We keep getting asked to look inside concrete drains and culverts that nobody can crawl into. I'd like a small tracked pipe inspection robot, driven by radio, that goes in at one end and sends back a live picture. It has to work in pipes from 300 mm bore upwards, so keep it within 200 mm long, 150 mm wide and 230 mm high with all aerials, under 1 kg, and with at least 15 mm clear under the belly. The pipes are dark, gritty and drained: expect drips and splashes and falls up to 1 in 20, but no wading. 5 m a minute on the level is enough. It should turn on the spot on flat ground and run for 1.5 hours. Charging can take up to 20 hours, but with the body closed.

It carries the radio camera we already buy: 33.5 mm wide, 25.5 high, 14 deep, about 20 g, 9 V at 80 mA, with an M2 thread in each side and a wire aerial reaching 40 mm above its middle. The operator must be able to look from square left to square right while it's in the pipe. Up and down can be set before the run, 15 degrees each way at least. It needs its own light, and distance readings from 150 to 700 mm, ahead on both sides and wherever the camera looks. Whatever sits at the front will get knocked, so we must be able to change it with hand tools.

People will lean on it, so allow 100 N on the roof, and 10 N for a knock on the camera. Give us somewhere to tie a recovery line. We'll build about ten a year by hand and sell it as a middle-priced tool, so cost matters, but not above everything. Processes and suppliers are up to you.

# The design

**What a 300 mm pipe and a careless hand ask for**

1. *Weight and turning.* I plan for 0.9 kg, or 8.8 N. Turning on the spot drags the tracks sideways. With friction of 0.7 and the weight on axles 108.4 mm apart, the moment is 0.7 x 8.8 x 0.054 = 0.33 N m. Over a track spacing of 109 mm that is 3.1 N per track. A fall of 1 in 20 adds 0.2 N.

2. *Riding in the curve.* The chains' outer edges are 60 mm from the centre plane. In a 300 mm pipe they ride 150 - √(150² - 60²) = 12.5 mm above the invert, so a robot 203 mm high reaches 215 mm.

3. *Looking sideways.* Turning the whole robot would lay its 163 mm tracks across the pipe's curve. A turning head on the roof lets the tracks stay in line.

**Getting pull to the ground without loading the servo**

4. *Raised drive.* Each track runs round two 50-tooth sprockets on the ground and a 30-tooth driver above them. Driving a ground sprocket would give the chain more wrap. But a standard servo needs at least 10 mm on every side of its output; at an axle height of 27.2 mm it would reach down to 17.2 mm, through the floor at 20.5 mm. It would also take every knock from the ground. Raised to 55 mm, its output bearing sees only the chain's pull, about 24 N at stall.

5. *Torque.* The driver's pitch radius is 15.3 mm. The need is 3.3 N x 15.3 mm = 0.05 N m; the continuous-rotation servo is rated at 0.12 N m and stalls at 0.36 N m, which is 23.6 N in the chain. Motor, driver and gears come in one cheap unit.

6. *Chain as tread.* Stock 1/4 inch stainless ladder chain, 60 links, touches the ground itself; the large sprockets' tips stay at least 0.8 mm inside it. The price is small wrap on the driver: 35° with rungs 24° apart, so only one or two rungs pull. The tooth gaps therefore have round roots, which shed grit, and steep flanks, which a loaded rung doesn't climb. The sprockets are milled acetal, which runs dry on stainless journals.

7. *Tension.* A slack chain would jump, so M3 screws in the rear wall draw the rear axle back and set screws lock it. The 4.5 mm of travel spans 4.5 x 1.95 = 8.8 mm of chain, more than one 6.35 mm link. A spring would follow wear but could yield at stall.

8. *Axles.* One 8 mm stainless axle serves each pair of wheels. At stall an idler pulls 2 x 23.6 = 47 N, 24.5 mm outside the tension screw. That is 1,150 N mm on a cross-drilled section of about 22 mm³, or 52 MPa, which 303 steel bears easily.

**Keeping drips out of a hull that axles pass through**

9. *Two-part hull.* The axles cross in closed tunnels that wall them off from the hull's inside; only the front lock screws' two holes lead in, under the screws' heads. The seam lies at 37 mm, above the tunnels' tops at 33.7 mm; a seam at axle height would have broken its seal at every axle. A tongue presses on a foam gasket all round, and the aluminium floor plate closes on another.

10. *Process.* Ten a year don't pay for a mould, and bent sheet can't form tunnels and grooves. Both halves are printed in PA12 powder with 2.5 mm walls and painted.

11. *Drains.* Two slots in the floor let condensation out and air the cells. Each lies under a tunnel that roofs it, 1 mm above. This rules out wading.

**A head that turns, and gets hit**

12. *Bearing.* A 10 N knock at 162.5 mm makes about 0.68 N m at the roof. Hanging the head on the servo's spline would put that into the servo. Instead an acetal disc runs in a bronze bush bonded into the roof, and the spline gives only torque. A side knock on the lens, 18 mm from the axis, asks for 0.18 N m against 0.35 N m at stall.

13. *Neck.* One bent strip of 2 mm aluminium carries lamp, range sensor and camera. Its worst section is at the foot screws: 10 N x 61.5 mm over 9.5 mm³ is 65 MPa, a third of yield.

14. *Tilt.* A fourth servo would add height and mass for an angle that is set once. The camera sits in a stirrup and is held by friction under wave washers.

15. *Light.* Nineteen LEDs take 0.3 A at 6 V, 1.8 W. Filled epoxy leads the heat into an aluminium cup.

**Front sensors that hit things first**

16. The two nose sensors stand 14 mm ahead of the hull, beyond the chains. Each is bonded to a printed back that hooks behind the nose wall and takes one screw. Neither is glued to the hull, and one unit fits either side.

**Power and leads**

17. Running takes about 6.5 W: 1.8 for the lamp, 1.7 for electronics and camera, and an estimated 3 for the drives. That needs 6.5 W x 1.5 h = 9.75 Wh. Five NiMH AA cells hold 6 V x 2 Ah = 12 Wh; four would hold 9.6 Wh, just short. The pack lies low between the axles, strapped under a bridge.

18. Three stalled servos take 2.4 A, and lamp, electronics and camera about 0.6 A more. That is right at the 3 A fuse, so it may blow if all three stall together, and strand the robot. A larger fuse, within the main switch's 6 A, has still to be chosen.

19. The controller makes 5 V and the camera's 9 V, and charges the pack through a socket sunk in the rear wall. Sockets with different pin-outs have different plugs. The head's seven wires pass through a blind grommet, with slack for the turn. Leads inside let the floor plate drop 50 mm.

**Making**

- Printed PA12, painted: shell, lower frame, sensor backs.
- Laser-cut aluminium: floor plate; also bent: neck, crossbar, stirrup.
- Milled: servo frames (aluminium), sprockets (acetal).
- Turned: axles, pan bush, neck disc, lamp cup.
- Laser-cut foam: all gaskets and servo seals.
- Circuit boards: lamp, controller.
- Bought: servos and horns, chain, collars, range sensors, camera, receiver, cells, switch, charge socket, connectors, grommets, fasteners.

**Assembly and service**

1. Screw the drive servos to their frames.
2. Fit inserts, bush, grommets, switch, socket and receiver to the shell.
3. Fit the disc, horn and pan servo, then the drive servos, then the neck and camera. Thread and tie the head's leads while the shell is open.
4. Fit nose units, axles, large sprockets and battery to the lower frame.
5. Join the halves on the seam gasket, plug the leads into the controller on the floor plate, and close the plate with four screws through to the shell.
6. Fit the drive sprockets, wind on the chains, draw them snug and lock the axle.

To change a nose unit, drop the floor plate, unplug the lead, take out one screw, slide the unit 2 mm inward and draw it out. Set a track again when its lower run gives 5 mm to a finger.

**Check against the brief**

- 300 mm pipe: met, top at 215 mm.
- Size: met, 175 x 133 x 203 mm with aerials.
- Mass: 0.9 kg by estimate; to be weighed.
- Belly clearance: met, 16.8 mm under the floor screws' heads.
- Speed: 15 links x 6.35 mm x 67 rpm = 6.4 m a minute unloaded; loaded speed to be tested.
- Turning and 1 in 20: torque met; grip of bare chain on wet concrete to be tested.
- Running time: 12 / 6.5 = 1.8 h if the drives average 3 W; to be tested.
- Charging: met, about 16 h with the hull closed: 0.2 A x 16 h = 3.2 Ah, and the 2 Ah pack takes about 2.8 Ah, which even 0.14 A gives in the 20 h allowed.
- Pan: 90° each way by the servo's rating, with no travel to spare if its centre is a little off; to be tested, and the servo must give way to one that turns more than 180°. Tilt: met, 20° each way.
- Distance readings: 100 to 800 mm by rating. Met ahead and wherever the head is turned; missed when the camera is tilted, as the head's sensor stays level. Before release, that sensor must move from the neck to a mount that tilts with the camera; the model still has it on the neck. Hung from the camera at its present height, it would swing about 12 mm into the neck at 20° down. So a place above or beside the camera, clear of the aerial, and a lead with slack for the tilt have to be worked out.
- Light and radio picture in a pipe: to be tested.
- Front sensors changeable: met, with a hex key for the four floor screws and a screwdriver for the unit's one.
- 10 N on the camera: the neck holds by calculation, the bush's bond in the roof is to be tested, and about 3 N already tips the robot; whether that is steady enough is a question for the buyer.
- 100 N on the roof: even if one wheel took it all with the robot's weight, 109 N x 6.2 mm over 11.6 mm³ is 58 MPa in its journal, which is harmless; the printed roof is to be tested.
- Drips and splashes, and grit in the journals and the pan bush: to be tested.
- Recovery line: an M3 anchor screw is provided; its pull is to be tested.
- Cost: not costed; parts and hours for ten a year are to be priced.

Weak spots that stay open: small chain wrap with no keeper and tension set by hand, which call for a keeper at the driver; exposed nose sensors, which need a guard; and drives without brake or encoder, on which the buyer hasn't been heard yet. The firmware, still to be written, must stop the drives when commands are lost.

design.py (build123d, millimetres) builds the pieces and their assembly, and ends with product, the parts list, where each made piece names the folder of its shop programs. Its other words: bodies: what moves as one, the first standing still; joins: how the copies of a body hold; joints: a tree, each at 0 in the pose drawn; holds_by: the pair that keeps a setting, or hand, or load; stops: copies that meet at the end of a range; couples: gears, screws, belts and cables; rolls: how it runs on the floor; cables: drawn only; order: each copy with the way it comes from, and how far; show: about six seconds of the product at work; along: threaded on before the wire is fixed; flexes: a piece that bends as the hinge; in_place: wound, tied or threaded where it sits; yearly: how many are made in a year; spec: the ratings, loads, sizes and flows of such a product; drives: what moves each axis; tools: tool points with their payload. Part 1 of 3:

FILE: design.py
"""Tracked pipe inspection robot. The nose is at x = 0 and points to -x; its left side is -y."""

import math
from functools import cache

from build123d import *


LOW = (Align.CENTER, Align.CENTER, Align.MIN)
HIGH = (Align.CENTER, Align.CENTER, Align.MAX)
SIDES = (-1, 1)  # left, right
M3, M3_CLOSE, M3_CLEAR, M3_FREE = 3, 3.2, 3.4, 3.6  # ISO 273; the free size is for printed pieces
M2, M2_CLEAR = 2, 2.4
M2_CORE, M3_CORE = 1.6, 2.5  # tap drills
WASHER_T, LEAD_IN = 0.5, 0.3

# Hull: a sloped console case in two parts
HULL_LENGTH, HULL_WIDTH = 155, 95
BOTTOM, SEAM, NOSE, ROOF = 17, 37, 54, 95
SLOPE_END = 34
WALL, EDGE_R, DRAFT = 2.5, 4, 1
SEAM_BREAK = 0.3
# All round the seam, a tongue of the shell presses on a gasket in a groove of the lower frame
SEAM_INSET, SEAM_GASKET_W, TONGUE_W, TONGUE_H = 2.5, 2, 1.8, 1.2
FLANGE_W, FLANGE_H = 5.2, 4.2  # the walls are thicker at the seam
PAD_Y = 43.5  # upright seats inside the side walls
POST_INSET, POST_SIZE = 7, 11.5  # corner posts
POSTS = [(x, s * (HULL_WIDTH / 2 - POST_INSET)) for x in (POST_INSET, HULL_LENGTH - POST_INSET) for s in SIDES]
INSERT_D, INSERT_LENGTH, INSERT_HOLE = 4, 5, 8
LEDGE_W, LEDGE_T = 6, 3  # the floor plate's seat
FLOOR_Z, FLOOR_T, FLOOR_PLAY = 18.5, 2, 0.4  # recessed floor plate
FLOOR_TOP = FLOOR_Z + FLOOR_T
FOAM_T, FOAM_SQUEEZED = 2, 1.4  # seals of closed-cell EPDM sponge
GASKET_INSET, GASKET_W, GASKET_CORNER, GASKET_R, GASKET_PLAY = 5.5, 3.5, 10, 6, 0.3
GROOVE_DEPTH = TONGUE_H + FOAM_SQUEEZED
DRAIN_L, DRAIN_W, DRAIN_GAP = 16, 6, 1  # a slot under each axle's tunnel drains and airs the hull; the tunnel roofs it against splashes
ANCHOR_X, ANCHOR_BOSS = 146, 8  # a screw at the roof's rear, in a blind insert, takes the recovery line under its washer
GROMMET_X, GROMMET_Y = 141, 16
GROMMET_HOLE, GROMMET_BORE, GROMMET_D, GROMMET_LIP = 12, 9, 15, 1.5  # the leads' way through the roof
GROMMET_CIRCLE, GROMMET_STEP, LANES = 6.5, 45, range(-3, 4)  # its skin is pierced once for each of the head's seven wires
AERIAL_X, AERIAL_YS, AERIAL_Z, AERIAL_TOP = 160, (-4, 15), 84, 108
SLEEVE_BORE, SLEEVE_HOLE, SLEEVE_D, SLEEVE_LIP = 3, 4.5, 6, 1  # small blind grommets seal the aerial's two holes and the lamp's leads
PANEL_Z, PANEL_T = 60, 3  # switch and charge socket, sunk into the rear wall so that no knock reaches them
SWITCH_X, SWITCH_Y, SWITCH_WELL, SWITCH_HOLE, SWITCH_TAGS = 141, 17, 22, 6.5, 4.7
SWITCH_BUSH, SWITCH_BUSH_LENGTH, LEVER_ROOT, LEVER_LENGTH, LEVER_THROW = 6, 8, 7.7, 8, 12
BOOT_FLATS, BOOT_SKIN, BOOT_LIP, SWITCH_NUT = 12, 0.8, 0.3, (10, 3)  # a boot covers the lever, and its lip seals on the well's floor
JACK_X, JACK_Y, JACK_WELL, JACK_HOLE = 149, -14, 22, 8.5
JACK_THREAD, JACK_FLANGE, JACK_FLANGE_T, JACK_BORE = 8, 10, 2, 5.6
CAP_D, CAP_T, CAP_SQUEEZED, CAP_TETHER, CAP_STOPPER = 12, 1, 0.8, 3, 2  # a cap plugs the socket; the eye of its tether seals under the flange
CAP_Z = CAP_SQUEEZED + JACK_FLANGE_T
WELLS = [(SWITCH_X, SWITCH_Y, SWITCH_WELL, SWITCH_HOLE), (JACK_X, JACK_Y, JACK_WELL, JACK_HOLE)]
LUG_X, LUG_T, LUG_WAIST, LUG_W, LUG_END, HULL_TIE_Z = 128, 3, 11, 14, 75, 78.5  # the head's leads are tied to a lug under the roof
TIE_W, TIE_T, TIE_HEAD, WIRE_D, WIRE_PITCH = 2.5, 1, (4, 4.5, 3.5), 1.2, 1.3
SEAT_PLAY = 0.4  # a side, round what sits in a printed seat
RUBBER_GRIP = 0.3  # grommets and stoppers are so much wider than their holes

# Standard hobby servo, 40 x 20, holes 48 x 10, spline 25T; one behind each small sprocket and one under the head
SERVO_L, SERVO_W, SERVO_END, SERVO_R = 40, 20, 10, 2
SERVO_BELOW, SERVO_ABOVE = 29, 5.5
EAR_LENGTH, EAR_WIDTH, EAR_T, EAR_HOLE = 53, 18, 2.5, 4.2
SERVO_MID = SERVO_L / 2 - SERVO_END
SERVO_HOLES = (48, 10)
BOSS_D, BOSS_TOP, SPLINE_TOP = 13, 8, 12
LEAD_X, LEAD_Z = -13, -25
SPLINE_TEETH, SPLINE_TIP, SPLINE_ROOT, SPLINE_GRIP = 25, 5.9, 5.35, 3.5
HORN_D, HORN_T, HORN_HUB, HORN_H, HORN_CIRCLE, HORN_HOLES = 21, 2, 8.5, 6.5, 14, 4  # the servo's round horn
HUB_HOLE, SERVO_SEAL_D = 14, 18.5  # a foam ring round each drive servo's boss closes its hole in the wall
FRAME_L, FRAME_W, FRAME_T, FRAME_R = 54, 25, 6, 3  # servo frame
WINDOW_PLAY, WINDOW_R, FRAME_BREAK = 0.25, 2, 0.3

# Running gear: sprockets cut for stock 1/4 inch ladder chain, with a rung in every second gap
CHAIN_PITCH, LINKS, WIRE = 6.35, 60, 1.2
EYE_D, EYE_Y, RUNG_HALF = 3.8, 3.4, 4.7  # the links' eyes are drawn closed
ROAD_TEETH, DRIVE_TEETH = 50, 30
ROAD_D, DRIVE_D = 52.5, 34  # the large sprockets' tips stay 0.8 inside the chain, which is the tread
GAP_R, FLANK = 0.8, 18  # round roots shed grit; on flanks this steep a loaded rung doesn't climb
FACE, RECESS, RIM, TOOTH_LEAD = 5, 1.3, 4.5, 0.5
ROAD_HUB, DRIVE_HUB = 12, 9
ROAD_HUB_LENGTH = 3.5  # on the inner side
HORN_SEAT, HORN_SEAT_DEPTH = HORN_D + 0.2, 0.5
WEB_HOLE, WEB_CIRCLE, WEB_HOLES = 7, 25, 4
FRONT_X, REAR_X, DRIVE_X = 22, 130.4, 78.5
pitch_radius = lambda teeth: CHAIN_PITCH / 2 / math.sin(math.radians(360 / teeth))
AXLE_Z, DRIVE_Z = round(pitch_radius(ROAD_TEETH) + EYE_D / 2, 2), 55
FRONT_TURN, REAR_TURN = -7, 45
SPROCKET_Y = 52
DRIVE_EAR_Y = PAD_Y - FRAME_T
COLLAR_D, COLLAR_BORE, COLLAR_LENGTH = 8, 5.2, 6

# Two like axles cross the hull in closed tunnels; the front one is screwed fast, the rear one is set in a slot
AXLE_D, AXLE_PLAY, AXLE_THREAD, AXLE_DRILLED, CROSS_Y = 8, 0.4, 7, 9, 30
JOURNAL, RUNNING_PLAY, END_PLAY = 5, 0.1, 0.2
AXLE_SHOULDER = SPROCKET_Y - ROAD_HUB_LENGTH - END_PLAY
AXLE_END = SPROCKET_Y + FACE + COLLAR_LENGTH + END_PLAY
TUNNEL_WALL, TUNNEL_TOP = 2, AXLE_Z + AXLE_D / 2 + WALL
# Each track is set from the rear wall: a screw draws the rear axle back until the chain is snug, and a set screw beside it, nipped to 0.15 N m, locks the axle
# The chain needs 1.5 mm of slack to ride over the drive's teeth, and stretches 0.5 mm at stall. It is set again when its lower run gives 5 mm to a finger.
LET_OFF, TAKE_UP = 1.5, 3
SLOT_X, SLOT_TRAVEL = REAR_X + (TAKE_UP - LET_OFF) / 2, LET_OFF + TAKE_UP
TENSION_X, TENSION_WELL, SET_Y, SET_LENGTH = 146, 8, 20, 16

# Range sensors (Sharp GP2D12 outline)
SENSOR_L, SENSOR_H, SENSOR_DEPTH, SENSOR_R = 29.5, 13, 13.5, 0.8
SENSOR_HOLES, SENSOR_EAR, SENSOR_EAR_T = 37, 7.5, 1.5
SENSOR_LENSES, SENSOR_LENS_D, SENSOR_LENS_DEPTH = 20, 5.5, 1.5
LENS_CASE_H, LENS_CASE_STEP = 9, 1
SENSOR_PLUG, SENSOR_PINS = (10, 5, 5.5), 2  # the sensor's keyed socket and the lead's plug are one block
NOSE_SENSOR_Y, NOSE_SENSOR_Z, NOSE_SEAT = 31, 26, 0.5
NOSE_SCREW_Y = NOSE_SENSOR_Y - SENSOR_HOLES / 2
# Each nose sensor has a printed back, which pots its lead's joints, hooks behind the nose wall and is screwed down on a gasket
BACK_T, SPIGOT_L, SPIGOT_H, TOE = 1, 8, 4.8, 2
SPIGOT_DEPTH = FLANGE_W - NOSE_SEAT + SEAT_PLAY
SOLDER_D, SOLDER_H, SOLDER_WELL, NOSE_LEAD_HOLE = 1.4, 0.8, (6, 2.8, 4), 2.4
NOSE_WINDOW, SENSOR_GASKET_W = (SPIGOT_L + TOE + 2 * SEAT_PLAY, SPIGOT_H + 2 * SEAT_PLAY), 2  # the window passes the lead's PH plug, 7.8 x 4.5

# Head: built looking along -x from the pan axis, at its true height
PAN_X, PAN, PAN_RANGE = 49, 50, 90
DISC_D, DISC_T, DISC_TOP, DISC_BOSS = 32, 3, 101, 23
# The head turns in a flanged bush in the roof, shut in between its disc and the horn; the servo gives only the torque
PAN_BORE, PAN_BUSH_D, PAN_FLANGE_T, PAN_BUSH_LENGTH, PAN_PLAY = 19, 21, 1.5, 6, 0.1
PAN_BOSS_D, PAN_BOSS_T, GLUE_GAP, HORN_ROOM = 26, 1.5, 0.2, 1
DISC_BOSS_LENGTH = DISC_TOP - ROOF - PAN_FLANGE_T
DISC_LENGTH = DISC_BOSS_LENGTH + PAN_BUSH_LENGTH + PAN_PLAY
DISC_PILOT, DISC_PILOT_LENGTH, DISC_THREAD, DISC_DRILLED = 3.1, 1.5, 5, 6.2
SPLINE_FLOAT = 0.4  # the spline stops short of the horn's floor
PAN_EAR_Z = DISC_TOP - DISC_LENGTH - HORN_H + SPLINE_GRIP - SPLINE_FLOAT - SPLINE_TOP
PAN_POST_W, ROOF_SCREW_SINK = 6, 0.5  # the lamp passes 1.35 above the roof screw's head
FOOT_SCREWS = [(7, -3), (7, 3)]
NECK_W, NECK_T, NECK_FRONT, NECK_TOP = 19, 2, -10, 142.5
NECK_BACK, NECK_TIE_Z = NECK_FRONT + NECK_T, 119.5  # the leads are tied close to the pan axis
FOOT_END, FLANGE_END = 12, 4
ARM_SPAN, ARM_H = 45, 8  # the neck's arms behind the crossbar
CORNER_R = 1.5
BAR_Z, BAR_H, BAR_T, BAR_FLAT = 134, 15, 1, 49
WING, WING_ANGLE, WING_HOLE, WING_HOLE_AT = 10, 55, 2, 5.5
BAR_FRONT = NECK_FRONT - BAR_T
STIRRUP_X, STIRRUP_W, STIRRUP_T, STIRRUP_HOLE = -2, 8, 1.5, 2.2
CAMERA_Z, CAMERA_W, CAMERA_H, CAMERA_DEPTH = 162.5, 33.5, 25.5, 14
CAMERA_CROWN, CAMERA_CORNER, CAMERA_EDGE = 1.2, 3, 1
CAMERA_COVER, CAMERA_SEAM = 3, 0.3
MICROPHONE_PORTS = [*((10, y) for y in (-5, -1, 3)), *((12.5, y) for y in (-3, 1)), (0, -10)]
MAST_X, MAST_Z, MAST_FOOT, MAST_COLLAR = -11, -2.5, 13.5, 2.4  # the camera's aerial
LENS_D, LENS_LENGTH, LENS_DROP, GLASS_D = 13, 9, 1, 7
TILT_WASHER_T, WAVE_WASHER_T, TILT_RANGE = 0.3, 0.5, 20
STIRRUP_INSIDE = CAMERA_W + 2 * TILT_WASHER_T
LAMP_Z, LAMP_D, LAMP_LENGTH = 110, 25, 23
LAMP_SHANK, LAMP_SHANK_LENGTH, LAMP_CONE = 15, 10, 5
LAMP_SEAT, LAMP_SEAT_DEPTH, LAMP_ROOM, LAMP_ROOM_DEPTH = 23.1, 4.5, 21.5, 7.5  # inside of the cup
LAMP_WELL, LAMP_FLOOR, LAMP_LEAD_AT, LAMP_LEAD_PITCH, LAMP_SLEEVE_GRIP = 11, 4.5, 7.3, 1.6, 2.5
POTTING_T = 1.5  # black resin covers the board's face and the LEDs' feet
BOARD_T = 1.6
LAMP_BOARD_D, LED_RING, LED_LEGS, LED_HOLE, LAMP_TERMINAL = 22.8, 4.5, 2.54, 0.9, 6.2
LEDS = [(0, 0), *((LED_RING, 60 * k) for k in range(6)), *((2 * LED_RING, 15 + 30 * k) for k in range(12))]
INLINE_AT, INLINE_YAW, INLINE_SLOPE, INLINE_D, INLINE_HALF = (116, 11, 108), 10, 33, 9, 13

# Battery, controller and receiver
CELL_D, CELL_LENGTH, CELLS, PACK_X, PACK_Z = 14.5, 50.5, 5, 55, 22
PACK_TOP = PACK_Z + CELL_D
BRIDGE_W, BRIDGE_T = 20, 5  # the pack is strapped under a bridge of the lower frame, clear of the floor plate
STRAP_W, STRAP_T = 12, 1
BOARD_X, BOARD_L, BOARD_W, BOARD_R = 102, 40, 74, 2
BOARD_HOLES, STANDOFF_D, STANDOFF_H = (32, 66), 4.2, 8
BOARD_Z = FLOOR_Z + STANDOFF_H
JST = {  # pitch, length beyond the outer pins, depth, height of the socket, height mated, amperes
    "PH": (2, 3.9, 4.5, 6, 8, 2), "XH": (2.5, 4.9, 5.75, 7, 9.8, 3), "VH": (3.96, 3.9, 8.5, 9.4, 16.5, 10),
}
JST_OFFSET, JST_FLOOR, JST_WALL, POWER_PIN_HOLE = 0.55, 2, 0.8, 1.7
# Only sockets with the same pin-out share a series and a number of pins.
SOCKETS = {  # series, pins, x and y of the pin row's middle on the board, turn
    "battery": ("VH", 2, -7, 31.5, 0), "switch": ("VH", 3, 4.8, 31.5, 0), "charge": ("XH", 2, 15.3, 24.7, 90),
    "right servo": ("XH", 3, -15.5, 11.2, 270), "pan servo": ("XH", 3, -15.5, 0, 270), "left servo": ("XH", 3, -15.5, -11.2, 270),
    "right sensor": ("PH", 3, -15.5, 21.8, 270), "left sensor": ("PH", 3, -15.5, -21.8, 270),
    "head": ("XH", 7, 15.3, -17.5, 90), "receiver": ("XH", 5, 0, -32.3, 0),
}
RECEIVER, RECEIVER_X, RECEIVER_Y, TAPE_T = (30, 18, 9), 108, -20, 1
RECEIVER_Z = ROOF - WALL - TAPE_T - RECEIVER[2] / 2
AERIAL_D, AERIAL_ROOT, AERIAL_BEND, AERIAL_DROP = 1.2, 5, 4, RECEIVER_Z - AERIAL_Z


def polar(radius, degrees):
    return radius * math.cos(math.radians(degrees)), radius * math.sin(math.radians(degrees))


def lean(z):
    """How far the draft has drawn the hull's walls in at that height."""
    return abs(z - SEAM) * math.tan(math.radians(DRAFT))


def outward(side, x, y, z, turn=0):
    """A place on one side of the hull, its z pointing away from the centre plane."""
    along, up = polar(1, turn)
    return Plane((x, side * y, z), x_dir=(along, 0, up), z_dir=(0, side, 0)).location


def forward(x, y, z, hand=1):
    """A place whose z points ahead and whose x runs across."""
    return Plane((x, y, z), x_dir=(0, hand, 0), z_dir=(-1, 0, 0)).location


def rearward(x, y, z=PANEL_Z):
    """A place in the rear wall, its z pointing back."""
    return Plane((x, y, z), x_dir=(0, 0, 1), z_dir=(1, 0, 0)).location


def diagonal(hand):
    """Two of a servo's four holes: one diagonal takes the hull's screws, the other the ears' screws."""
    return [(SERVO_MID + s * SERVO_HOLES[0] / 2, hand * s * SERVO_HOLES[1] / 2) for s in SIDES]


def spline_points():
    return [polar((SPLINE_ROOT if k % 2 else SPLINE_TIP) / 2, k * 180 / SPLINE_TEETH) for k in range(2 * SPLINE_TEETH)]


def gap_centre(teeth):
    """How far from the axis the root's arc has its centre: a rung that lies on the root is on the pitch circle."""
    return pitch_radius(teeth) - WIRE / 2 + GAP_R


def grommet_hole(lane):
    return polar(GROMMET_CIRCLE / 2, 180 - GROMMET_STEP * lane)


def chain_path():
    """Straights and arcs of the chain's pitch line in x and z, as (length, wheel or None, place along it)."""
    wheels = [(FRONT_X, AXLE_Z, pitch_radius(ROAD_TEETH)), (REAR_X, AXLE_Z, pitch_radius(ROAD_TEETH)), (DRIVE_X, DRIVE_Z, pitch_radius(DRIVE_TEETH))]
    pairs = list(zip(wheels, wheels[1:] + wheels[:1]))
    normals = [math.degrees(math.atan2(b[1] - a[1], b[0] - a[0]) - math.acos((a[2] - b[2]) / math.dist(a[:2], b[:2]))) for a, b in pairs]
    on = lambda wheel, angle: Vector(wheel[:2]) + Vector(polar(wheel[2], angle))
    path = []
    for k, (a, b) in enumerate(pairs):
        start, end, wrap = on(a, normals[k]), on(b, normals[k]), (normals[(k + 1) % 3] - normals[k]) % 360
        path.append(((end - start).length, None, lambda t, p=start, q=end: p + (q - p) * t))
        path.append((math.radians(wrap) * b[2], b[0], lambda t, w=b, n=normals[k], d=wrap: on(w, n + d * t)))
    return path


@cache
def rungs():
    """Each rung's place in x and z, and the x of the sprocket that it lies on."""
    path, found = chain_path(), []
    for k in range(LINKS):
        run = k * sum(part[0] for part in path) / LINKS
        for length, wheel, place in path:
            if run <= length:
                found.append((place(run / length), wheel))
                break
            run -= length
    return found


def meshed(x, z, teeth, near=0):
    """The turn, close to the one given, at which a sprocket's gaps take the rungs."""
    seated = [p for p, wheel in rungs() if wheel == x]
    rung, step = seated[len(seated) // 2], 360 / teeth
    gap = math.degrees(math.atan2(rung.Y - z, rung.X - x))
    return gap + step * round((near - gap) / step)


SERVO_PLACES = [*(outward(s, DRIVE_X, DRIVE_EAR_Y, DRIVE_Z, 90) for s in SIDES), Pos(PAN_X, 0, PAN_EAR_Z) * Rot(0, 0, 90)]
SERVO_HANDS = (-1, 1, 1)
WALL_SCREWS = [(DRIVE_X + across, DRIVE_Z + up) for up, across in diagonal(1)]
ROOF_SCREWS = [(PAN_X - across, along) for along, across in diagonal(1)]
HORN_SCREWS = [polar(HORN_CIRCLE / 2, k * 360 / HORN_HOLES) for k in range(HORN_HOLES)]
NOSE_SEATS = [forward(NOSE_SEAT, s * NOSE_SENSOR_Y, NOSE_SENSOR_Z, -s) for s in SIDES]  # x points to the ear: one unit fits either side
TENSIONERS, AXLE_LOCKS = ([rearward(TENSION_X, s * y, AXLE_Z) for s in SIDES] for y in (CROSS_Y, SET_Y))
DRAINS = [(FRONT_X, 0), (SLOT_X, 0)]
wall_seat = lambda z: round(HULL_WIDTH / 2 - lean(z) - 0.2, 1)


# ---------------------------------------------------------------- hull

def upper_body(inset):
    """The hull above the seam, less inset all round."""
    half, foot = HULL_WIDTH / 2, SEAM - 4 * WALL
    with BuildPart() as body:
        with BuildSketch(Plane.XZ):
            Polygon((-lean(foot), foot), (HULL_LENGTH + lean(foot), foot), (HULL_LENGTH - lean(ROOF), ROOF), (SLOPE_END, ROOF), (lean(NOSE), NOSE), align=None)
            offset(amount=-inset, kind=Kind.INTERSECTION)
        extrude(amount=HULL_WIDTH, both=True)
        with BuildSketch(Plane.YZ):
            Polygon((-half - lean(0) + inset, 0), (half + lean(0) - inset, 0), (half - lean(2 * ROOF) - inset, 2 * ROOF), (-half + lean(2 * ROOF) + inset, 2 * ROOF), align=None)
        extrude(amount=2 * HULL_LENGTH, both=True, mode=Mode.INTERSECT)
        fillet([e for e in body.edges() if e.center().Z > SEAM], EDGE_R - inset)
        split(bisect_by=Plane.XY.offset(SEAM))
    return body.part


def lower_body(inset):
    """The hull below the seam, less inset at the sides."""
    with BuildPart() as body:
        with BuildSketch(Plane.XY.offset(BOTTOM)):
            add(seam_outline(inset))
        extrude(amount=SEAM - BOTTOM)
        draft([f for f in body.faces() if abs(f.normal_at().Z) < 0.5], Plane.XY.offset(SEAM), -DRAFT)
    return body.part


def seam_outline(inset):
    with BuildSketch() as outline:
        with Locations((HULL_LENGTH / 2, 0)):
            RectangleRounded(HULL_LENGTH - 2 * inset, HULL_WIDTH - 2 * inset, max(EDGE_R - inset, 1))
    return outline.sketch


def seam_band(outer, inner):
    """A strip all round the seam, between two insets."""
    with BuildSketch() as band:
        add(seam_outline(outer))
        add(seam_outline(inner), mode=Mode.SUBTRACT)
    return band.sketch


def seam_line(width):
    return seam_band(SEAM_INSET - width / 2, SEAM_INSET + width / 2)


def corner_posts(bottom, top, inside):
    with BuildPart() as posts:
        with BuildSketch(Plane.XY.offset(bottom)):
            with Locations((HULL_LENGTH / 2, 0)):
                with GridLocations(HULL_LENGTH, HULL_WIDTH, 2, 2):
                    RectangleRounded(2 * POST_SIZE, 2 * POST_SIZE, EDGE_R)
        extrude(amount=top - bottom)
        add(inside, mode=Mode.INTERSECT)
    return posts.part


def shell_seats():
    """Seats for the servos' frames and the pan bush, wells for the switch and the charge socket, the anchor screw's boss and the lug for the leads."""
    with BuildPart() as seats:
        with Locations(*(outward(s, DRIVE_X, PAD_Y, DRIVE_Z + SERVO_MID) for s in SIDES)):
            Box(FRAME_W + 2, FRAME_L + 2 * WALL, 2 * WALL, align=LOW)
        with Locations(*((PAN_X, y, PAN_EAR_Z + FRAME_T) for _, y in ROOF_SCREWS)):
            Box(FRAME_W, PAN_POST_W, ROOF - PAN_EAR_Z - FRAME_T, align=LOW)
        with Locations((PAN_X, 0, ROOF)):
            Cylinder(HORN_D / 2 + HORN_ROOM, ROOF - PAN_EAR_Z, align=HIGH, mode=Mode.SUBTRACT)
            Cylinder(PAN_BOSS_D / 2, WALL + PAN_BOSS_T, align=HIGH)
        with Locations((ANCHOR_X, 0, ROOF)):
            Cylinder(ANCHOR_BOSS / 2, INSERT_HOLE + WALL / 2, align=HIGH)
        for x, y, well, _ in WELLS:
            with BuildSketch(Plane.YZ.offset(x - PANEL_T)):
                with Locations((y, PANEL_Z)):
                    Circle(well / 2 + WALL)
            extrude(amount=HULL_LENGTH - x + PANEL_T)
        with BuildSketch(Plane.YZ.offset(LUG_X)):
            with Locations((GROMMET_Y, LUG_END)):
                Rectangle(LUG_W, ROOF - LUG_END, align=(Align.CENTER, Align.MIN))
            with Locations(*((GROMMET_Y + s * (LUG_WAIST + LUG_W) / 2, HULL_TIE_Z) for s in SIDES)):
                Rectangle(LUG_W, TIE_W + 2 * SEAT_PLAY, mode=Mode.SUBTRACT)
        extrude(amount=LUG_T)
        add(upper_body(WALL / 2), mode=Mode.INTERSECT)
    return seats.part


def make_shell():
    with BuildPart() as shell:
        add(upper_body(0))
        chamfer(shell.faces().sort_by(Axis.Z)[0].edges(), SEAM_BREAK)
        add(upper_body(WALL), mode=Mode.SUBTRACT)
        add(corner_posts(SEAM, ROOF, upper_body(WALL / 2)))
        add(shell_seats())
        with BuildSketch(Plane.XY.offset(SEAM)):  # flange, flush with the servos' seats
            add(seam_band(WALL / 2, HULL_WIDTH / 2 - PAD_Y))
        extrude(amount=FLANGE_H)
        with BuildSketch(Plane.XY.offset(SEAM)):  # tongue
            add(seam_line(TONGUE_W))
        extrude(amount=-TONGUE_H)
        chamfer(shell.faces().sort_by(Axis.Z)[0].edges(), LEAD_IN)
        with Locations((ANCHOR_X, 0, ROOF)):
            Cylinder(INSERT_D / 2, INSERT_HOLE, align=HIGH, mode=Mode.SUBTRACT)
        with Locations(*((x, y, SEAM) for x, y in POSTS)):
            Cylinder(INSERT_D / 2, INSERT_HOLE, align=LOW, mode=Mode.SUBTRACT)
        for place, hand in zip(SERVO_PLACES[:2], SERVO_HANDS):
            with Locations(place * Pos(0, 0, FRAME_T)):
                Cylinder(HUB_HOLE / 2, 2 * WALL, align=LOW, mode=Mode.SUBTRACT)
                Cylinder(SERVO_SEAL_D / 2 + SEAT_PLAY, SERVO_ABOVE + FOAM_SQUEEZED - FRAME_T, align=LOW, mode=Mode.SUBTRACT)
                with Locations(*diagonal(hand)):
                    Cylinder(M3_FREE / 2, 2 * WALL, align=LOW, mode=Mode.SUBTRACT)
        with Locations(*(outward(s, x, wall_seat(z), z) for s in SIDES for x, z in WALL_SCREWS)):
            Cylinder(M3 + 0.3, WALL, align=LOW, mode=Mode.SUBTRACT)
        with Locations(*((x, y, ROOF) for x, y in ROOF_SCREWS)):
            CounterBoreHole(M3_FREE / 2, M3 + 0.2, ROOF_SCREW_SINK, ROOF - PAN_EAR_Z)
        with Locations((PAN_X, 0, ROOF)):
            Hole(PAN_BUSH_D / 2 + GLUE_GAP, WALL + PAN_BOSS_T)
        with Locations((GROMMET_X, GROMMET_Y, ROOF)):
            Hole(GROMMET_HOLE / 2, WALL)
        with BuildSketch(Plane.YZ.offset(HULL_LENGTH)):
            with Locations(*((y, AERIAL_Z) for y in AERIAL_YS)):
                Circle(SLEEVE_HOLE / 2)
        extrude(amount=-WALL - 2 * SLEEVE_LIP, mode=Mode.SUBTRACT)
        for x, y, well, hole in WELLS:
            with Locations(rearward(x, y)):
                Cylinder(well / 2, HULL_LENGTH - x, align=LOW, mode=Mode.SUBTRACT)
                Cylinder(hole / 2, PANEL_T, align=HIGH, mode=Mode.SUBTRACT)
    return shell.part


def gasket_line(wider):
    """The floor gasket's centre line, which passes inside the hull screws, grown by wider."""
    with BuildSketch() as outline:
        with Locations((HULL_LENGTH / 2, 0)):
            Rectangle(HULL_LENGTH - 2 * GASKET_INSET, HULL_WIDTH - 2 * GASKET_INSET)
        chamfer(outline.vertices(), GASKET_CORNER)
        fillet(outline.vertices(), GASKET_R)
        offset(amount=wider)
    return outline.sketch


def frame_seats():
    """The axles' tunnels, bosses for the tensioners, the nose's thick wall with bosses for the sensors' inserts, and piers for the battery's bridge."""
    tunnel, height = AXLE_D + AXLE_PLAY + 2 * TUNNEL_WALL, TUNNEL_TOP - FLOOR_TOP
    with BuildPart() as seats:
        with BuildSketch(Plane.XZ):
            for x, travel in ((FRONT_X, 0), (SLOT_X, SLOT_TRAVEL)):
                with Locations((x, FLOOR_TOP)):
                    RectangleRounded(tunnel + travel, height, TUNNEL_WALL, align=(Align.CENTER, Align.MIN))
        extrude(amount=HULL_WIDTH, both=True)
        with Locations(*((x, y, FLOOR_TOP) for x, y in DRAINS)):
            Box(tunnel + SLOT_TRAVEL, DRAIN_L, DRAIN_GAP, align=LOW, mode=Mode.SUBTRACT)
        with BuildSketch(Plane.XY.offset(FLOOR_TOP)):
            with Locations(((SLOT_X + HULL_LENGTH) / 2, 0)):
                Rectangle(HULL_LENGTH - SLOT_X, HULL_WIDTH)
                Rectangle(HULL_LENGTH - SLOT_X, 2 * (SET_Y - TUNNEL_WALL) - TENSION_WELL, mode=Mode.SUBTRACT)
        extrude(amount=height)
        with Locations((FLANGE_W / 2, 0, FLOOR_TOP)):
            Box(FLANGE_W, HULL_WIDTH, SEAM - FLOOR_TOP, align=LOW)
        with Locations(*((POST_SIZE / 2, s * NOSE_SCREW_Y, FLOOR_TOP) for s in SIDES)):
            Box(POST_SIZE, 2 * INSERT_D + 1, NOSE_SENSOR_Z + INSERT_D + 0.5 - FLOOR_TOP, align=LOW)
        with BuildSketch(Plane.XY.offset(FLOOR_TOP)):
            with Locations((PACK_X, 0)):
                Rectangle(BRIDGE_W, HULL_WIDTH)
                Rectangle(BRIDGE_W, CELLS * CELL_D + 2 * SEAT_PLAY, mode=Mode.SUBTRACT)
        extrude(amount=SEAM - FLOOR_TOP)
        add(lower_body(WALL / 2), mode=Mode.INTERSECT)
        with Locations((PACK_X, 0, PACK_TOP)):
            Box(BRIDGE_W, HULL_WIDTH - 2 * FLANGE_W, BRIDGE_T, align=LOW)
    return seats.part


def nose_window(wider):
    """The window behind a nose sensor, grown by wider."""
    with BuildSketch() as outline:
        with Locations((TOE / 2, 0)):
            RectangleRounded(NOSE_WINDOW[0] + 2 * wider, NOSE_WINDOW[1] + 2 * wider, 0.5 + wider)
    return outline.sketch


def make_lower_frame():
    with BuildPart() as frame:
        add(lower_body(0))
        chamfer(frame.faces().sort_by(Axis.Z)[-1].edges(), SEAM_BREAK)
        fillet(frame.faces().sort_by(Axis.Z)[0].edges(), 1)
        add(lower_body(WALL), mode=Mode.SUBTRACT)
        with BuildSketch(Plane.XY.offset(FLOOR_TOP)):  # ledge for the floor plate
            add(seam_outline(WALL / 2))
            add(gasket_line(GASKET_INSET - WALL - LEDGE_W), mode=Mode.SUBTRACT)
        extrude(amount=LEDGE_T)
        add(corner_posts(FLOOR_TOP, SEAM, lower_body(WALL / 2)))
        add(frame_seats())
        with BuildSketch(Plane.XY.offset(SEAM)):  # flange
            add(seam_band(WALL / 2, FLANGE_W))
        extrude(amount=-FLANGE_H)
        with BuildSketch(Plane.XY.offset(SEAM)):  # groove for the seam's gasket and the shell's tongue
            add(seam_line(SEAM_GASKET_W + 2 * GASKET_PLAY))
        extrude(amount=-GROOVE_DEPTH, mode=Mode.SUBTRACT)
        with Locations(*((x, y, FLOOR_TOP) for x, y in POSTS)):
            Cylinder(M3_FREE / 2, SEAM - FLOOR_TOP, align=LOW, mode=Mode.SUBTRACT)
        with BuildSketch(Plane.XY.offset(FLOOR_TOP)):  # groove for the floor's gasket
            add(gasket_line(GASKET_W / 2 + GASKET_PLAY))
            add(gasket_line(-GASKET_W / 2 - GASKET_PLAY), mode=Mode.SUBTRACT)
        extrude(amount=FOAM_SQUEEZED, mode=Mode.SUBTRACT)
        with BuildSketch(Plane.XZ):  # the hull rests on its axles, so their play lies below them
            with Locations((FRONT_X, AXLE_Z - AXLE_PLAY / 2)):
                Circle((AXLE_D + AXLE_PLAY) / 2)
            with Locations((SLOT_X, AXLE_Z - AXLE_PLAY / 2)):
                SlotCenterToCenter(SLOT_TRAVEL, AXLE_D + AXLE_PLAY)
        extrude(amount=HULL_WIDTH, both=True, mode=Mode.SUBTRACT)
        with Locations(*((FRONT_X, s * CROSS_Y, AXLE_Z) for s in SIDES)):
            Cylinder(M3_FREE / 2, TUNNEL_TOP - AXLE_Z, align=LOW, mode=Mode.SUBTRACT)
        with Locations(*TENSIONERS, *AXLE_LOCKS):
            Cylinder(TENSION_WELL / 2, HULL_LENGTH - TENSION_X, align=LOW, mode=Mode.SUBTRACT)
            Cylinder(M3_FREE / 2, TENSION_X - SLOT_X, align=HIGH, mode=Mode.SUBTRACT)
        with Locations(*AXLE_LOCKS):
            Cylinder(INSERT_D / 2, INSERT_LENGTH + 1, align=HIGH, mode=Mode.SUBTRACT)
        for place in NOSE_SEATS:
            with BuildSketch(Plane(place)):  # seat, long enough for the slide that hooks the toe
                with Locations((TOE / 2, 0)):
                    Rectangle(SENSOR_L + TOE + 2 * SEAT_PLAY, SENSOR_H + 2 * SEAT_PLAY)
                SlotCenterToCenter(SENSOR_HOLES + 2 * TOE, SENSOR_EAR + 2 * SEAT_PLAY)
            extrude(amount=1, mode=Mode.SUBTRACT)
            with BuildSketch(Plane(place)):  # pocket for the gasket
                add(nose_window(SENSOR_GASKET_W + GASKET_PLAY))
            extrude(amount=-FOAM_SQUEEZED, mode=Mode.SUBTRACT)
            with BuildSketch(Plane(place)):
                add(nose_window(0))
            extrude(amount=-SPIGOT_DEPTH, mode=Mode.SUBTRACT)
            with Locations(place * Pos(0, 0, NOSE_SEAT - FLANGE_W)):  # room for the toe
                Box(NOSE_WINDOW[0] + TOE, NOSE_WINDOW[1], POST_SIZE - FLANGE_W, align=HIGH, mode=Mode.SUBTRACT)
            with Locations(place * Pos(SENSOR_HOLES / 2, 0)):
                Cylinder(INSERT_D / 2, INSERT_HOLE, align=HIGH, mode=Mode.SUBTRACT)
    return frame.part


def floor_outline():
    inset = WALL + lean(BOTTOM) + FLOOR_PLAY
    with BuildSketch() as outline:
        with Locations((HULL_LENGTH / 2, 0)):
            RectangleRounded(round(HULL_LENGTH - 2 * inset, 1), round(HULL_WIDTH - 2 * inset, 1), CORNER_R)
        with Locations(*POSTS):
            Circle(M3_FREE / 2, mode=Mode.SUBTRACT)
        with Locations((BOARD_X, 0)):
            with GridLocations(*BOARD_HOLES, 2, 2):
                Circle(STANDOFF_D / 2, mode=Mode.SUBTRACT)
        with Locations(*DRAINS):
            SlotOverall(DRAIN_L, DRAIN_W, rotation=90, mode=Mode.SUBTRACT)
    return outline.sketch


def make_floor_plate():
    with BuildPart() as plate:
        extrude(floor_outline(), amount=FLOOR_T)
    return plate.part


def make_floor_gasket():
    with BuildPart() as gasket:
        with BuildSketch():
            add(gasket_line(GASKET_W / 2))
            add(gasket_line(-GASKET_W / 2), mode=Mode.SUBTRACT)
        extrude(amount=FOAM_T)
    return gasket.part


def make_seam_gasket():
    with BuildPart() as gasket:
        extrude(seam_line(SEAM_GASKET_W), amount=FOAM_T)
    return gasket.part


def make_sensor_gasket():
    with BuildPart() as gasket:
        with BuildSketch():
            add(nose_window(SENSOR_GASKET_W))
            add(nose_window(0), mode=Mode.SUBTRACT)
        extrude(amount=FOAM_T)
    return gasket.part


def make_sensor_back():
    """It lies on the nose's seat at z = 0 and doubles the sensor's ear; its toe holds the outer end."""
    with BuildPart() as back:
        with BuildSketch():
            RectangleRounded(SENSOR_L, SENSOR_H, SENSOR_R)
            add(sensor_ears([1], M3_FREE))
        extrude(amount=BACK_T)
        Box(SPIGOT_L, SPIGOT_H, SPIGOT_DEPTH, align=HIGH)
        with Locations((-TOE / 2, 0, -SPIGOT_DEPTH)):
            Box(SPIGOT_L + TOE, SPIGOT_H, TOE, align=HIGH)
        chamfer(back.edges().filter_by(Axis.Y).filter_by_position(Axis.Z, -SPIGOT_DEPTH - TOE, -BACK_T).group_by(Axis.X)[0], LEAD_IN)
        with Locations((0, 0, BACK_T)):
            Box(*SOLDER_WELL, align=HIGH, mode=Mode.SUBTRACT)
        Hole(NOSE_LEAD_HOLE / 2)
    return back.part


def make_servo_seal():
    return ring(BOSS_D, SERVO_SEAL_D, FOAM_T)


# ---------------------------------------------------------------- drives and running gear

def make_servo_frame():
    with BuildPart() as frame:
        with BuildSketch():
            RectangleRounded(FRAME_L, FRAME_W, FRAME_R)
            RectangleRounded(SERVO_L + 2 * WINDOW_PLAY, SERVO_W + 2 * WINDOW_PLAY, WINDOW_R, mode=Mode.SUBTRACT)
        extrude(amount=FRAME_T)
        chamfer(frame.edges().group_by(Axis.Z)[0] + frame.edges().group_by(Axis.Z)[-1], FRAME_BREAK)
        with GridLocations(*SERVO_HOLES, 2, 2):
            Hole(M3 / 2)
    return frame.part


def toothed_disc(teeth, diameter):
    """The teeth's tips are chamfered on both sides, to lead the chain on."""
    touch, run = Vector(polar(GAP_R, 90 + FLANK)), Vector(polar(2 * WIRE, FLANK))
    flank = lambda s, p: (p.X, s * p.Y)
    with BuildSketch() as gap:
        with BuildLine():
            ThreePointArc(flank(1, touch), (-GAP_R, 0), flank(-1, touch))
            Polyline(flank(-1, touch), flank(-1, touch + run), flank(1, touch + run), flank(1, touch))
        make_face()
    with BuildPart() as disc:
        Cylinder(diameter / 2, FACE, align=LOW)
        chamfer(disc.edges().filter_by(GeomType.CIRCLE), TOOTH_LEAD)
        with BuildSketch():
            with PolarLocations(gap_centre(teeth), teeth):
                add(gap.sketch)
        extrude(amount=FACE, mode=Mode.SUBTRACT)
    return disc.part


def make_road_sprocket():
    """It idles on the axle's journal, acetal on stainless steel."""
    with BuildPart() as sprocket:
        add(toothed_disc(ROAD_TEETH, ROAD_D))
        Cylinder(ROAD_HUB / 2, ROAD_HUB_LENGTH, align=HIGH)
        with BuildSketch(Plane.XY, Plane.XY.offset(FACE - RECESS)):
            Circle(ROAD_D / 2 - RIM)
            Circle(ROAD_HUB / 2, mode=Mode.SUBTRACT)
        extrude(amount=RECESS, mode=Mode.SUBTRACT)
        with PolarLocations(WEB_CIRCLE / 2, WEB_HOLES):
            Hole(WEB_HOLE / 2)
        Hole(JOURNAL / 2)
        chamfer(sprocket.edges().group_by(Axis.Z)[0].sort_by(SortBy.RADIUS)[0], LEAD_IN)
    return sprocket.part


def make_drive_sprocket():
    """The servo's horn lies in a seat at its back and is screwed to it from behind."""
    with BuildPart() as sprocket:
        add(toothed_disc(DRIVE_TEETH, DRIVE_D))
        with BuildSketch(Plane.XY.offset(FACE)):
            Circle(DRIVE_D / 2 - RIM)
            Circle(DRIVE_HUB / 2, mode=Mode.SUBTRACT)
        extrude(amount=-RECESS, mode=Mode.SUBTRACT)
        Cylinder(HORN_SEAT / 2, HORN_SEAT_DEPTH, align=LOW, mode=Mode.SUBTRACT)
        with Locations(*HORN_SCREWS):
            Hole(M2 / 2)
        Hole(M3_CLOSE / 2)
    return sprocket.part


def make_axle():
    """Its cross holes take the lock screws at the front and the tension screws at the rear."""
    with BuildPart() as axle:
        Cylinder(AXLE_D / 2, 2 * AXLE_SHOULDER)
        chamfer(axle.edges().filter_by(GeomType.CIRCLE), LEAD_IN)
        Cylinder((JOURNAL - RUNNING_PLAY) / 2, 2 * AXLE_END)
        chamfer(axle.edges().group_by(Axis.Z)[0] + axle.edges().group_by(Axis.Z)[-1], LEAD_IN)
        with Locations(Pos(0, 0, AXLE_END), Pos(0, 0, -AXLE_END) * Rot(180, 0, 0)):
            Cylinder(M3 / 2, AXLE_THREAD, align=HIGH, mode=Mode.SUBTRACT)
            Cylinder(M3_CORE / 2, AXLE_DRILLED, align=HIGH, mode=Mode.SUBTRACT)
        with Locations(*(Pos(0, 0, s * CROSS_Y) * Rot(0, 90, 0) for s in SIDES)):
            Hole(M3 / 2)
    return axle.part


def chain_link():
    """One link of wire: a rung, two legs, and two eyes that close round the next rung."""
    leg_end = lambda s: (CHAIN_PITCH - 0.9, s * EYE_Y, -0.55)
    with BuildPart() as eye:
        Cylinder(EYE_D / 2, 1.1 * WIRE)
        chamfer(eye.edges().filter_by(GeomType.CIRCLE), 0.3 * WIRE)
    with BuildPart() as link:
        with BuildLine():
            wire = FilletPolyline(leg_end(-1), (0, -RUNG_HALF, 0), (0, RUNG_HALF, 0), leg_end(1), radius=0.55 * WIRE)
        with BuildSketch(Plane(wire @ 0, z_dir=wire % 0)):
            Circle(WIRE / 2)
        sweep()
        with Locations(*(Pos(CHAIN_PITCH, s * EYE_Y, 0) * Rot(90, 0, 0) for s in SIDES)):
            add(eye.part)
    return link.part


def make_chain():
    places = [p for p, _ in rungs()]
    with BuildPart() as chain:
        with Locations(*(Plane((p.X, 0, p.Y), x_dir=((q - p).X, 0, (q - p).Y), z_dir=(-(q - p).Y, 0, (q - p).X)).location for p, q in zip(places, places[1:] + places[:1]))):
            add(chain_link(), clean=False)
    return chain.part


# ---------------------------------------------------------------- head

def make_pan_bush():
    """The flange stands on z = 0, as a kerb against water on the roof."""
    with BuildPart() as bush:
        with Locations((0, 0, PAN_FLANGE_T)):
            Cylinder(DISC_BOSS / 2, PAN_FLANGE_T, align=HIGH)
            Cylinder(PAN_BUSH_D / 2, PAN_BUSH_LENGTH, align=HIGH)
        Hole(PAN_BORE / 2)
        chamfer(bush.edges().group_by(Axis.Z)[-1].sort_by(SortBy.RADIUS)[0], LEAD_IN)
    return bush.part


def make_neck_disc():
    """Its boss rests on the bush's flange, its journal runs in the bore, and its pilot centres the horn."""
    with BuildPart() as disc:
        Cylinder(DISC_D / 2, DISC_T, align=HIGH)
        Cylinder(DISC_BOSS / 2, DISC_BOSS_LENGTH, align=HIGH)
        for diameter, length in ((PAN_BORE - PAN_PLAY, DISC_LENGTH), (DISC_PILOT, DISC_LENGTH + DISC_PILOT_LENGTH)):
            Cylinder(diameter / 2, length, align=HIGH)
            chamfer(disc.edges().group_by(Axis.Z)[0], LEAD_IN)
        with Locations(*FOOT_SCREWS, *(Pos(x, y, -DISC_LENGTH) * Rot(180, 0, 0) for x, y in HORN_SCREWS)):
            Cylinder(M2 / 2, DISC_THREAD, align=HIGH, mode=Mode.SUBTRACT)
            Cylinder(M2_CORE / 2, DISC_DRILLED, align=HIGH, mode=Mode.SUBTRACT)
    return disc.part


def bent_strip(points, thickness):
    """The section of a strip along that centre line, bent at an inside radius of one thickness."""
    with BuildSketch() as section:
        with BuildLine():
            FilletPolyline(*points, radius=1.5 * thickness)
            offset(amount=thickness / 2, side=Side.BOTH)
        make_face()
    return section.sketch


def make_neck():
    t, foot, top = NECK_T, DISC_TOP + NECK_T / 2, NECK_TOP - NECK_T / 2
    with BuildPart() as neck:
        with BuildSketch(Plane.XZ):
            add(bent_strip([(FOOT_END, foot), (NECK_FRONT + t / 2, foot), (NECK_FRONT + t / 2, top), (FLANGE_END, top)], t))
        extrude(amount=NECK_W / 2, both=True)
        for end, z in ((FOOT_END, foot), (FLANGE_END, top)):
            with Locations((end, 0, z)):
                Box(t, NECK_W, t, align=(Align.MIN, Align.CENTER, Align.CENTER), mode=Mode.SUBTRACT)
        fillet([e for e in neck.edges().filter_by(Axis.Z) if e.center().X > 0], CORNER_R)
        with BuildSketch(Plane.YZ.offset(NECK_FRONT)):
            with Locations((0, BAR_Z)):
                RectangleRounded(ARM_SPAN, ARM_H, CORNER_R)
        extrude(amount=t)
        with BuildSketch(Plane.YZ.offset(NECK_FRONT)):
            with Locations((0, LAMP_Z), *((s * SENSOR_HOLES / 2, BAR_Z) for s in SIDES)):
                Circle(M3_CLEAR / 2)
        extrude(amount=t, mode=Mode.SUBTRACT)
        with BuildSketch(Plane.XY.offset(DISC_TOP)):
            with Locations(*FOOT_SCREWS):
                Circle(M2_CLEAR / 2)
        extrude(amount=t, mode=Mode.SUBTRACT)
        with Locations((STIRRUP_X, 0, NECK_TOP)):
            Hole(M3 / 2, t)  # for a self-clinching stud
    return neck.part


def make_crossbar():
    """The face against the neck is z = 0; the ends are bent ahead, toward +z."""
    t, wing = BAR_T, polar(WING, WING_ANGLE)
    ends = [Plane((s * (BAR_FLAT / 2 + wing[0]), 0, t / 2 + wing[1]), x_dir=(s * wing[0], 0, wing[1]), z_dir=(-s * wing[1], 0, wing[0])) for s in SIDES]
    with BuildPart() as bar:
        with BuildSketch(Plane.XZ):
            add(bent_strip([(ends[0].origin.X, ends[0].origin.Z), (-BAR_FLAT / 2, t / 2), (BAR_FLAT / 2, t / 2), (ends[1].origin.X, ends[1].origin.Z)], t))
        extrude(amount=BAR_H / 2, both=True)
        with Locations(*(end.location for end in ends)):
            Box(t, BAR_H, 2 * t, align=(Align.MIN, Align.CENTER, Align.CENTER), mode=Mode.SUBTRACT)
            with Locations((WING_HOLE_AT - WING, 0)):
                Cylinder(WING_HOLE / 2, 2 * t, mode=Mode.SUBTRACT)
        fillet([e for e in bar.edges().filter_by(GeomType.LINE) if abs(e.center().Y) > BAR_H / 3 and e.center().Z > wing[1]], CORNER_R)
        with GridLocations(SENSOR_HOLES, 0, 2, 1):
            Cylinder(M3_CLEAR / 2, 2 * t, align=LOW, mode=Mode.SUBTRACT)
    return bar.part


def make_stirrup():
    t, arm, pivot = STIRRUP_T, (STIRRUP_INSIDE + STIRRUP_T) / 2, CAMERA_Z - NECK_TOP
    with BuildPart() as stirrup:
        with BuildSketch(Plane.YZ):
            add(bent_strip([(-arm, pivot + STIRRUP_W), (-arm, t / 2), (arm, t / 2), (arm, pivot + STIRRUP_W)], t))
        extrude(amount=STIRRUP_W / 2, both=True)
        with BuildSketch(Plane.XZ):
            Rectangle(STIRRUP_W, pivot, align=(Align.CENTER, Align.MIN))
            with Locations((0, pivot)):
                Circle(STIRRUP_W / 2)
                Circle(STIRRUP_HOLE / 2, mode=Mode.SUBTRACT)
        extrude(amount=STIRRUP_INSIDE, both=True, mode=Mode.INTERSECT)
        Cylinder(M3_CLEAR / 2, t, align=LOW, mode=Mode.SUBTRACT)
    return stirrup.part


def make_lamp_cup():
    seat, room = LAMP_LENGTH - LAMP_SEAT_DEPTH, LAMP_LENGTH - LAMP_ROOM_DEPTH
    with BuildPart() as cup:
        with BuildSketch(Plane.XZ):
            Polygon((M3 / 2, 0), (LAMP_SHANK / 2, 0), (LAMP_SHANK / 2, LAMP_SHANK_LENGTH), (LAMP_D / 2, LAMP_SHANK_LENGTH + LAMP_CONE), (LAMP_D / 2, LAMP_LENGTH),
                    (LAMP_SEAT / 2 + LEAD_IN, LAMP_LENGTH), (LAMP_SEAT / 2, LAMP_LENGTH - LEAD_IN), (LAMP_SEAT / 2, seat), (LAMP_ROOM / 2, seat), (LAMP_ROOM / 2, room),
                    (LAMP_WELL / 2, room - (LAMP_ROOM - LAMP_WELL) / 2), (LAMP_WELL / 2, LAMP_FLOOR), (M3 / 2, LAMP_FLOOR), align=None)
        revolve(axis=Axis.Z)
        with BuildSketch(Plane.YZ):
            with Locations((0, LAMP_LEAD_AT)):
                Circle(SLEEVE_HOLE / 2)
        extrude(amount=-LAMP_D, mode=Mode.SUBTRACT)
    return cup.part


def led_places():
    """The LEDs on the lamp board, each with its legs along its ring."""
    return [Rot(0, 0, angle) * Pos(radius, 0) * Rot(0, 0, 90) for radius, angle in LEDS]


def make_lamp_board():
    with BuildPart() as board:
        Cylinder(LAMP_BOARD_D / 2, BOARD_T, align=LOW)
        with Locations(*led_places()):
            with GridLocations(LED_LEGS, 0, 2, 1):
                Hole(LED_HOLE / 2)
        with GridLocations(0, 2 * LAMP_TERMINAL, 1, 2):
            Hole(LED_HOLE / 2)
    return board.part


def socket_pin(name, n):
    """Where pin n of a socket stands on the controller."""
    series, pins, x, y, turn = SOCKETS[name]
    dx, dy = polar((n - (pins + 1) / 2) * JST[series][0], turn)
    return x + dx, y + dy


def make_controller():
    with BuildPart() as board:
        with BuildSketch():
            RectangleRounded(BOARD_L, BOARD_W, BOARD_R)
            with GridLocations(*BOARD_HOLES, 2, 2):
                Circle(M3_CLOSE / 2, mode=Mode.SUBTRACT)
            with Locations(*(socket_pin(name, n + 1) for name in ("battery", "switch") for n in range(SOCKETS[name][1]))):
                Circle(POWER_PIN_HOLE / 2, mode=Mode.SUBTRACT)
        extrude(amount=BOARD_T)
    return board.part


# ---------------------------------------------------------------- bought units

def make_servo():
    """The origin is on the output's axis, in the plane of the ears' top."""
    with BuildPart() as case:
        with BuildSketch(Plane.XY.offset(-SERVO_BELOW)):
            with Locations((SERVO_MID, 0)):
                RectangleRounded(SERVO_L, SERVO_W, SERVO_R)
        extrude(amount=SERVO_BELOW + SERVO_ABOVE)
        chamfer(case.edges().group_by(Axis.Z)[0] + case.edges().group_by(Axis.Z)[-1], 0.6)
        with BuildSketch():
            with Locations((SERVO_MID, 0)):
                RectangleRounded(EAR_LENGTH, EAR_WIDTH, 1)
                with GridLocations(*SERVO_HOLES, 2, 2):
                    Circle(EAR_HOLE / 2, mode=Mode.SUBTRACT)
        extrude(amount=-EAR_T)
        Cylinder(BOSS_D / 2, BOSS_TOP, align=LOW)
        with Locations((LEAD_X, 0, LEAD_Z)):  # strain relief of the lead
            Box(4, 4, 3.5, align=(Align.MIN, Align.CENTER, Align.CENTER))
        Cylinder(6.05 / 2, BOSS_TOP, align=LOW, mode=Mode.SUBTRACT)
    return case.part


def make_servo_output():
    with BuildPart() as output:
        Cylinder(6 / 2, BOSS_TOP, align=LOW)
        with BuildSketch(Plane.XY.offset(BOSS_TOP)):
            Polygon(*spline_points(), align=None)
        extrude(amount=SPLINE_TOP - BOSS_TOP)
        with Locations((0, 0, SPLINE_TOP)):
            Hole(M3 / 2, 7)
    return output.part

def make_horn():
    """Its outer face is z = 0; the socket takes the 25T spline as a push fit."""
    with BuildPart() as horn:
        Cylinder(HORN_D / 2, HORN_T, align=HIGH)
        Cylinder(HORN_HUB / 2, HORN_H, align=HIGH)
        with BuildSketch(Plane.XY.offset(-HORN_H)):
            Polygon(*spline_points(), align=None)
        extrude(amount=SPLINE_GRIP, mode=Mode.SUBTRACT)
        with Locations((0, 0, -HORN_H)):
            Cone(SPLINE_TIP / 2 + LEAD_IN, SPLINE_ROOT / 2 - 0.1, 0.6, align=LOW, mode=Mode.SUBTRACT)
        Hole(M3_CLOSE / 2)
        with Locations(*HORN_SCREWS):
            Hole(M2_CLEAR / 2)
    return horn.part


def sensor_ears(ears, hole):
    with BuildSketch() as outline:
        for s in ears:
            SlotCenterPoint((s * SENSOR_HOLES / 4, 0), (s * SENSOR_HOLES / 2, 0), SENSOR_EAR)
            with Locations((s * SENSOR_HOLES / 2, 0)):
                Circle(hole / 2, mode=Mode.SUBTRACT)
    return outline.sketch


def range_sensor(ears):
    """The back is z = 0 and the lenses look along +z, from a raised lens case."""
    with BuildPart() as sensor:
        for length, height, depth in ((SENSOR_L, SENSOR_H, SENSOR_DEPTH - LENS_CASE_STEP), (SENSOR_L - LENS_CASE_STEP, LENS_CASE_H, SENSOR_DEPTH)):
            with BuildSketch():
                RectangleRounded(length, height, SENSOR_R)
            extrude(amount=depth)
            chamfer(sensor.edges().group_by(Axis.Z)[-1], 0.3)
        extrude(sensor_ears(ears, M3_CLOSE), amount=SENSOR_EAR_T)
        with Locations((0, 0, SENSOR_DEPTH)):
            Box(SENSOR_LENSES - SENSOR_LENS_D - 2, LENS_CASE_H - 2, 0.4, align=HIGH, mode=Mode.SUBTRACT)
            with GridLocations(SENSOR_LENSES, 0, 2, 1):
                Hole(SENSOR_LENS_D / 2, SENSOR_LENS_DEPTH)
    return sensor.part


def make_nose_sensor():
    """The head sensor's type, less the ear that would meet the chain and less its socket; the lead is soldered to its board."""
    with BuildPart() as sensor:
        add(range_sensor([1]))
        with GridLocations(SENSOR_PINS, 0, 3, 1):
            Cylinder(SOLDER_D / 2, SOLDER_H, align=HIGH)
    return sensor.part


def make_head_sensor():
    with BuildPart() as sensor:
        add(range_sensor(SIDES))
        with Locations((0, SENSOR_H / 2 + SENSOR_PLUG[1] / 2, SENSOR_EAR_T)):
            Box(*SENSOR_PLUG, align=LOW)
    return sensor.part


def domed_lens(diameter, height):
    with BuildPart() as lens:
        with BuildSketch(Plane.XZ):
            with BuildLine():
                Polyline((0, height), (0, 0), (diameter / 2, 0), (diameter / 2, height / 3))
                TangentArc((0, height), (diameter / 2, height / 3), tangent=(1, 0))
            make_face()
        revolve(axis=Axis.Z)
    return lens.part


def make_camera():
    """The tilt axis is x, the view is +z, and +y points down."""
    w, h, crown, front = CAMERA_W / 2, CAMERA_H / 2, CAMERA_CROWN, CAMERA_DEPTH / 2
    with BuildPart() as case:
        with BuildSketch(Plane.XY.offset(-front)) as face:
            with BuildLine():
                for s in SIDES:
                    ThreePointArc((crown - w, s * (h - crown)), (0, s * h), (w - crown, s * (h - crown)))
                    ThreePointArc((s * (w - crown), crown - h), (s * (w - 0.3), 0), (s * (w - crown), h - crown))
            make_face()
            fillet(face.vertices(), CAMERA_CORNER)
        extrude(amount=CAMERA_DEPTH)
        fillet(case.edges().group_by(Axis.Z)[0] + case.edges().group_by(Axis.Z)[-1], CAMERA_EDGE)
        with BuildSketch(Plane.XY.offset(CAMERA_COVER - front)):  # seam of the rear cover
            Rectangle(2 * CAMERA_W, 2 * CAMERA_H)
            offset(face.sketch_local, amount=-CAMERA_SEAM, mode=Mode.SUBTRACT)
        extrude(amount=-CAMERA_SEAM, mode=Mode.SUBTRACT)
        with Locations((0, LENS_DROP, front)):
            Cone(LENS_D / 2 + 2, LENS_D / 2 + 0.5, 1.5, align=LOW)
        with Locations(*((x, y, front) for x, y in MICROPHONE_PORTS)):
            Hole(0.6, 1)
        with Locations(Pos(MAST_X, -MAST_FOOT, MAST_Z) * Rot(90, 0, 0)):  # collar of the aerial
            Cylinder(MAST_COLLAR / 2, MAST_COLLAR, align=HIGH)
        with Locations(*(Rot(0, s * 90, 0) * Pos(0, 0, w) for s in SIDES)):
            Cylinder(2.5, 2, align=HIGH)
            Cylinder(1, 5, align=HIGH, mode=Mode.SUBTRACT)
    return case.part


def make_camera_lens():
    with BuildPart() as barrel:
        Cylinder(LENS_D / 2, LENS_LENGTH - 1.5, align=LOW)
        chamfer(barrel.edges().group_by(Axis.Z)[-1], 0.6)
        with Locations((0, 0, LENS_LENGTH - 1.5)):
            CounterSinkHole(GLASS_D / 2, LENS_D / 2 - 1.5, 2, counter_sink_angle=120)
    return barrel.part


def make_camera_aerial():
    with BuildPart() as aerial:
        with BuildLine():
            wire = FilletPolyline((MAST_X, -MAST_FOOT, MAST_Z), (MAST_X, -MAST_FOOT - 1, MAST_Z), (-16, -26, MAST_Z), (-7, -40, MAST_Z), radius=2)
        with BuildSketch(Plane(wire @ 0, z_dir=wire % 0)):
            Circle(0.45)
        sweep()
    return aerial.part


def make_inline_half():
    """Either half of the 5.5 x 2.1 inline connector: a grip and a tapered strain relief."""
    with BuildPart() as half:
        with BuildSketch(Plane.XZ):
            Polygon((0, 0), (INLINE_D / 2 - 0.4, 0), (INLINE_D / 2, 0.4), (INLINE_D / 2, 7), (3, 8.5), (2.2, INLINE_HALF), (0, INLINE_HALF), align=None)
        revolve(axis=Axis.Z)
    return half.part


def make_battery_pack():
    with BuildPart() as pack:
        with BuildSketch(Plane.YZ):
            with GridLocations(CELL_D - 0.1, 0, CELLS, 1):
                Circle(CELL_D / 2)
            Rectangle((CELLS - 1) * CELL_D, CELL_D - 3)
        extrude(amount=CELL_LENGTH / 2, both=True)
    return pack.part


def make_battery_strap():
    """Hook-and-loop tape round the pack and the bridge above it."""
    front, rear, top = PACK_X - CELL_LENGTH / 2, PACK_X + CELL_LENGTH / 2, PACK_TOP + BRIDGE_T
    with BuildPart() as strap:
        with BuildSketch(Plane.XZ):
            with BuildSketch(mode=Mode.PRIVATE) as load:
                Polygon((front, PACK_Z), (rear, PACK_Z), (rear, PACK_TOP), (PACK_X + BRIDGE_W / 2, top), (PACK_X - BRIDGE_W / 2, top), (front, PACK_TOP), align=None)
            offset(load.sketch, amount=STRAP_T)
            add(load.sketch, mode=Mode.SUBTRACT)
        extrude(amount=STRAP_W / 2, both=True)
    return strap.part


def jst_socket(series, pins):
    pitch, beyond, depth, height, _, _ = JST[series]
    with BuildPart() as socket:
        with Locations((0, -JST_OFFSET)):
            Box((pins - 1) * pitch + beyond, depth, height, align=LOW)
        with Locations((0, 0, JST_FLOOR)):
            add(jst_plug(series, pins), mode=Mode.SUBTRACT)
    return socket.part


def jst_plug(series, pins):
    pitch, beyond, depth, _, mated, _ = JST[series]
    with BuildPart() as plug:
        with Locations((0, -JST_OFFSET)):
            Box((pins - 1) * pitch + beyond - 2 * JST_WALL, depth - 2 * JST_WALL, mated - JST_FLOOR, align=LOW)
            with GridLocations((pins - 1) * pitch, 0, 2, 1):  # keying ribs
                Box(JST_WALL, depth / 2, mated - JST_FLOOR, align=(Align.CENTER, Align.MIN, Align.MIN))
    return plug.part


def make_receiver():
    with BuildPart() as case:
        Box(*RECEIVER)
        fillet(case.edges().filter_by(Axis.Z), 1.5)
        with BuildSketch(Plane.YZ.offset(RECEIVER[0] / 2)):
            with Locations((0, -AERIAL_DROP)):
                Circle(AERIAL_D / 2)
        extrude(amount=-AERIAL_ROOT, mode=Mode.SUBTRACT)
    return case.part
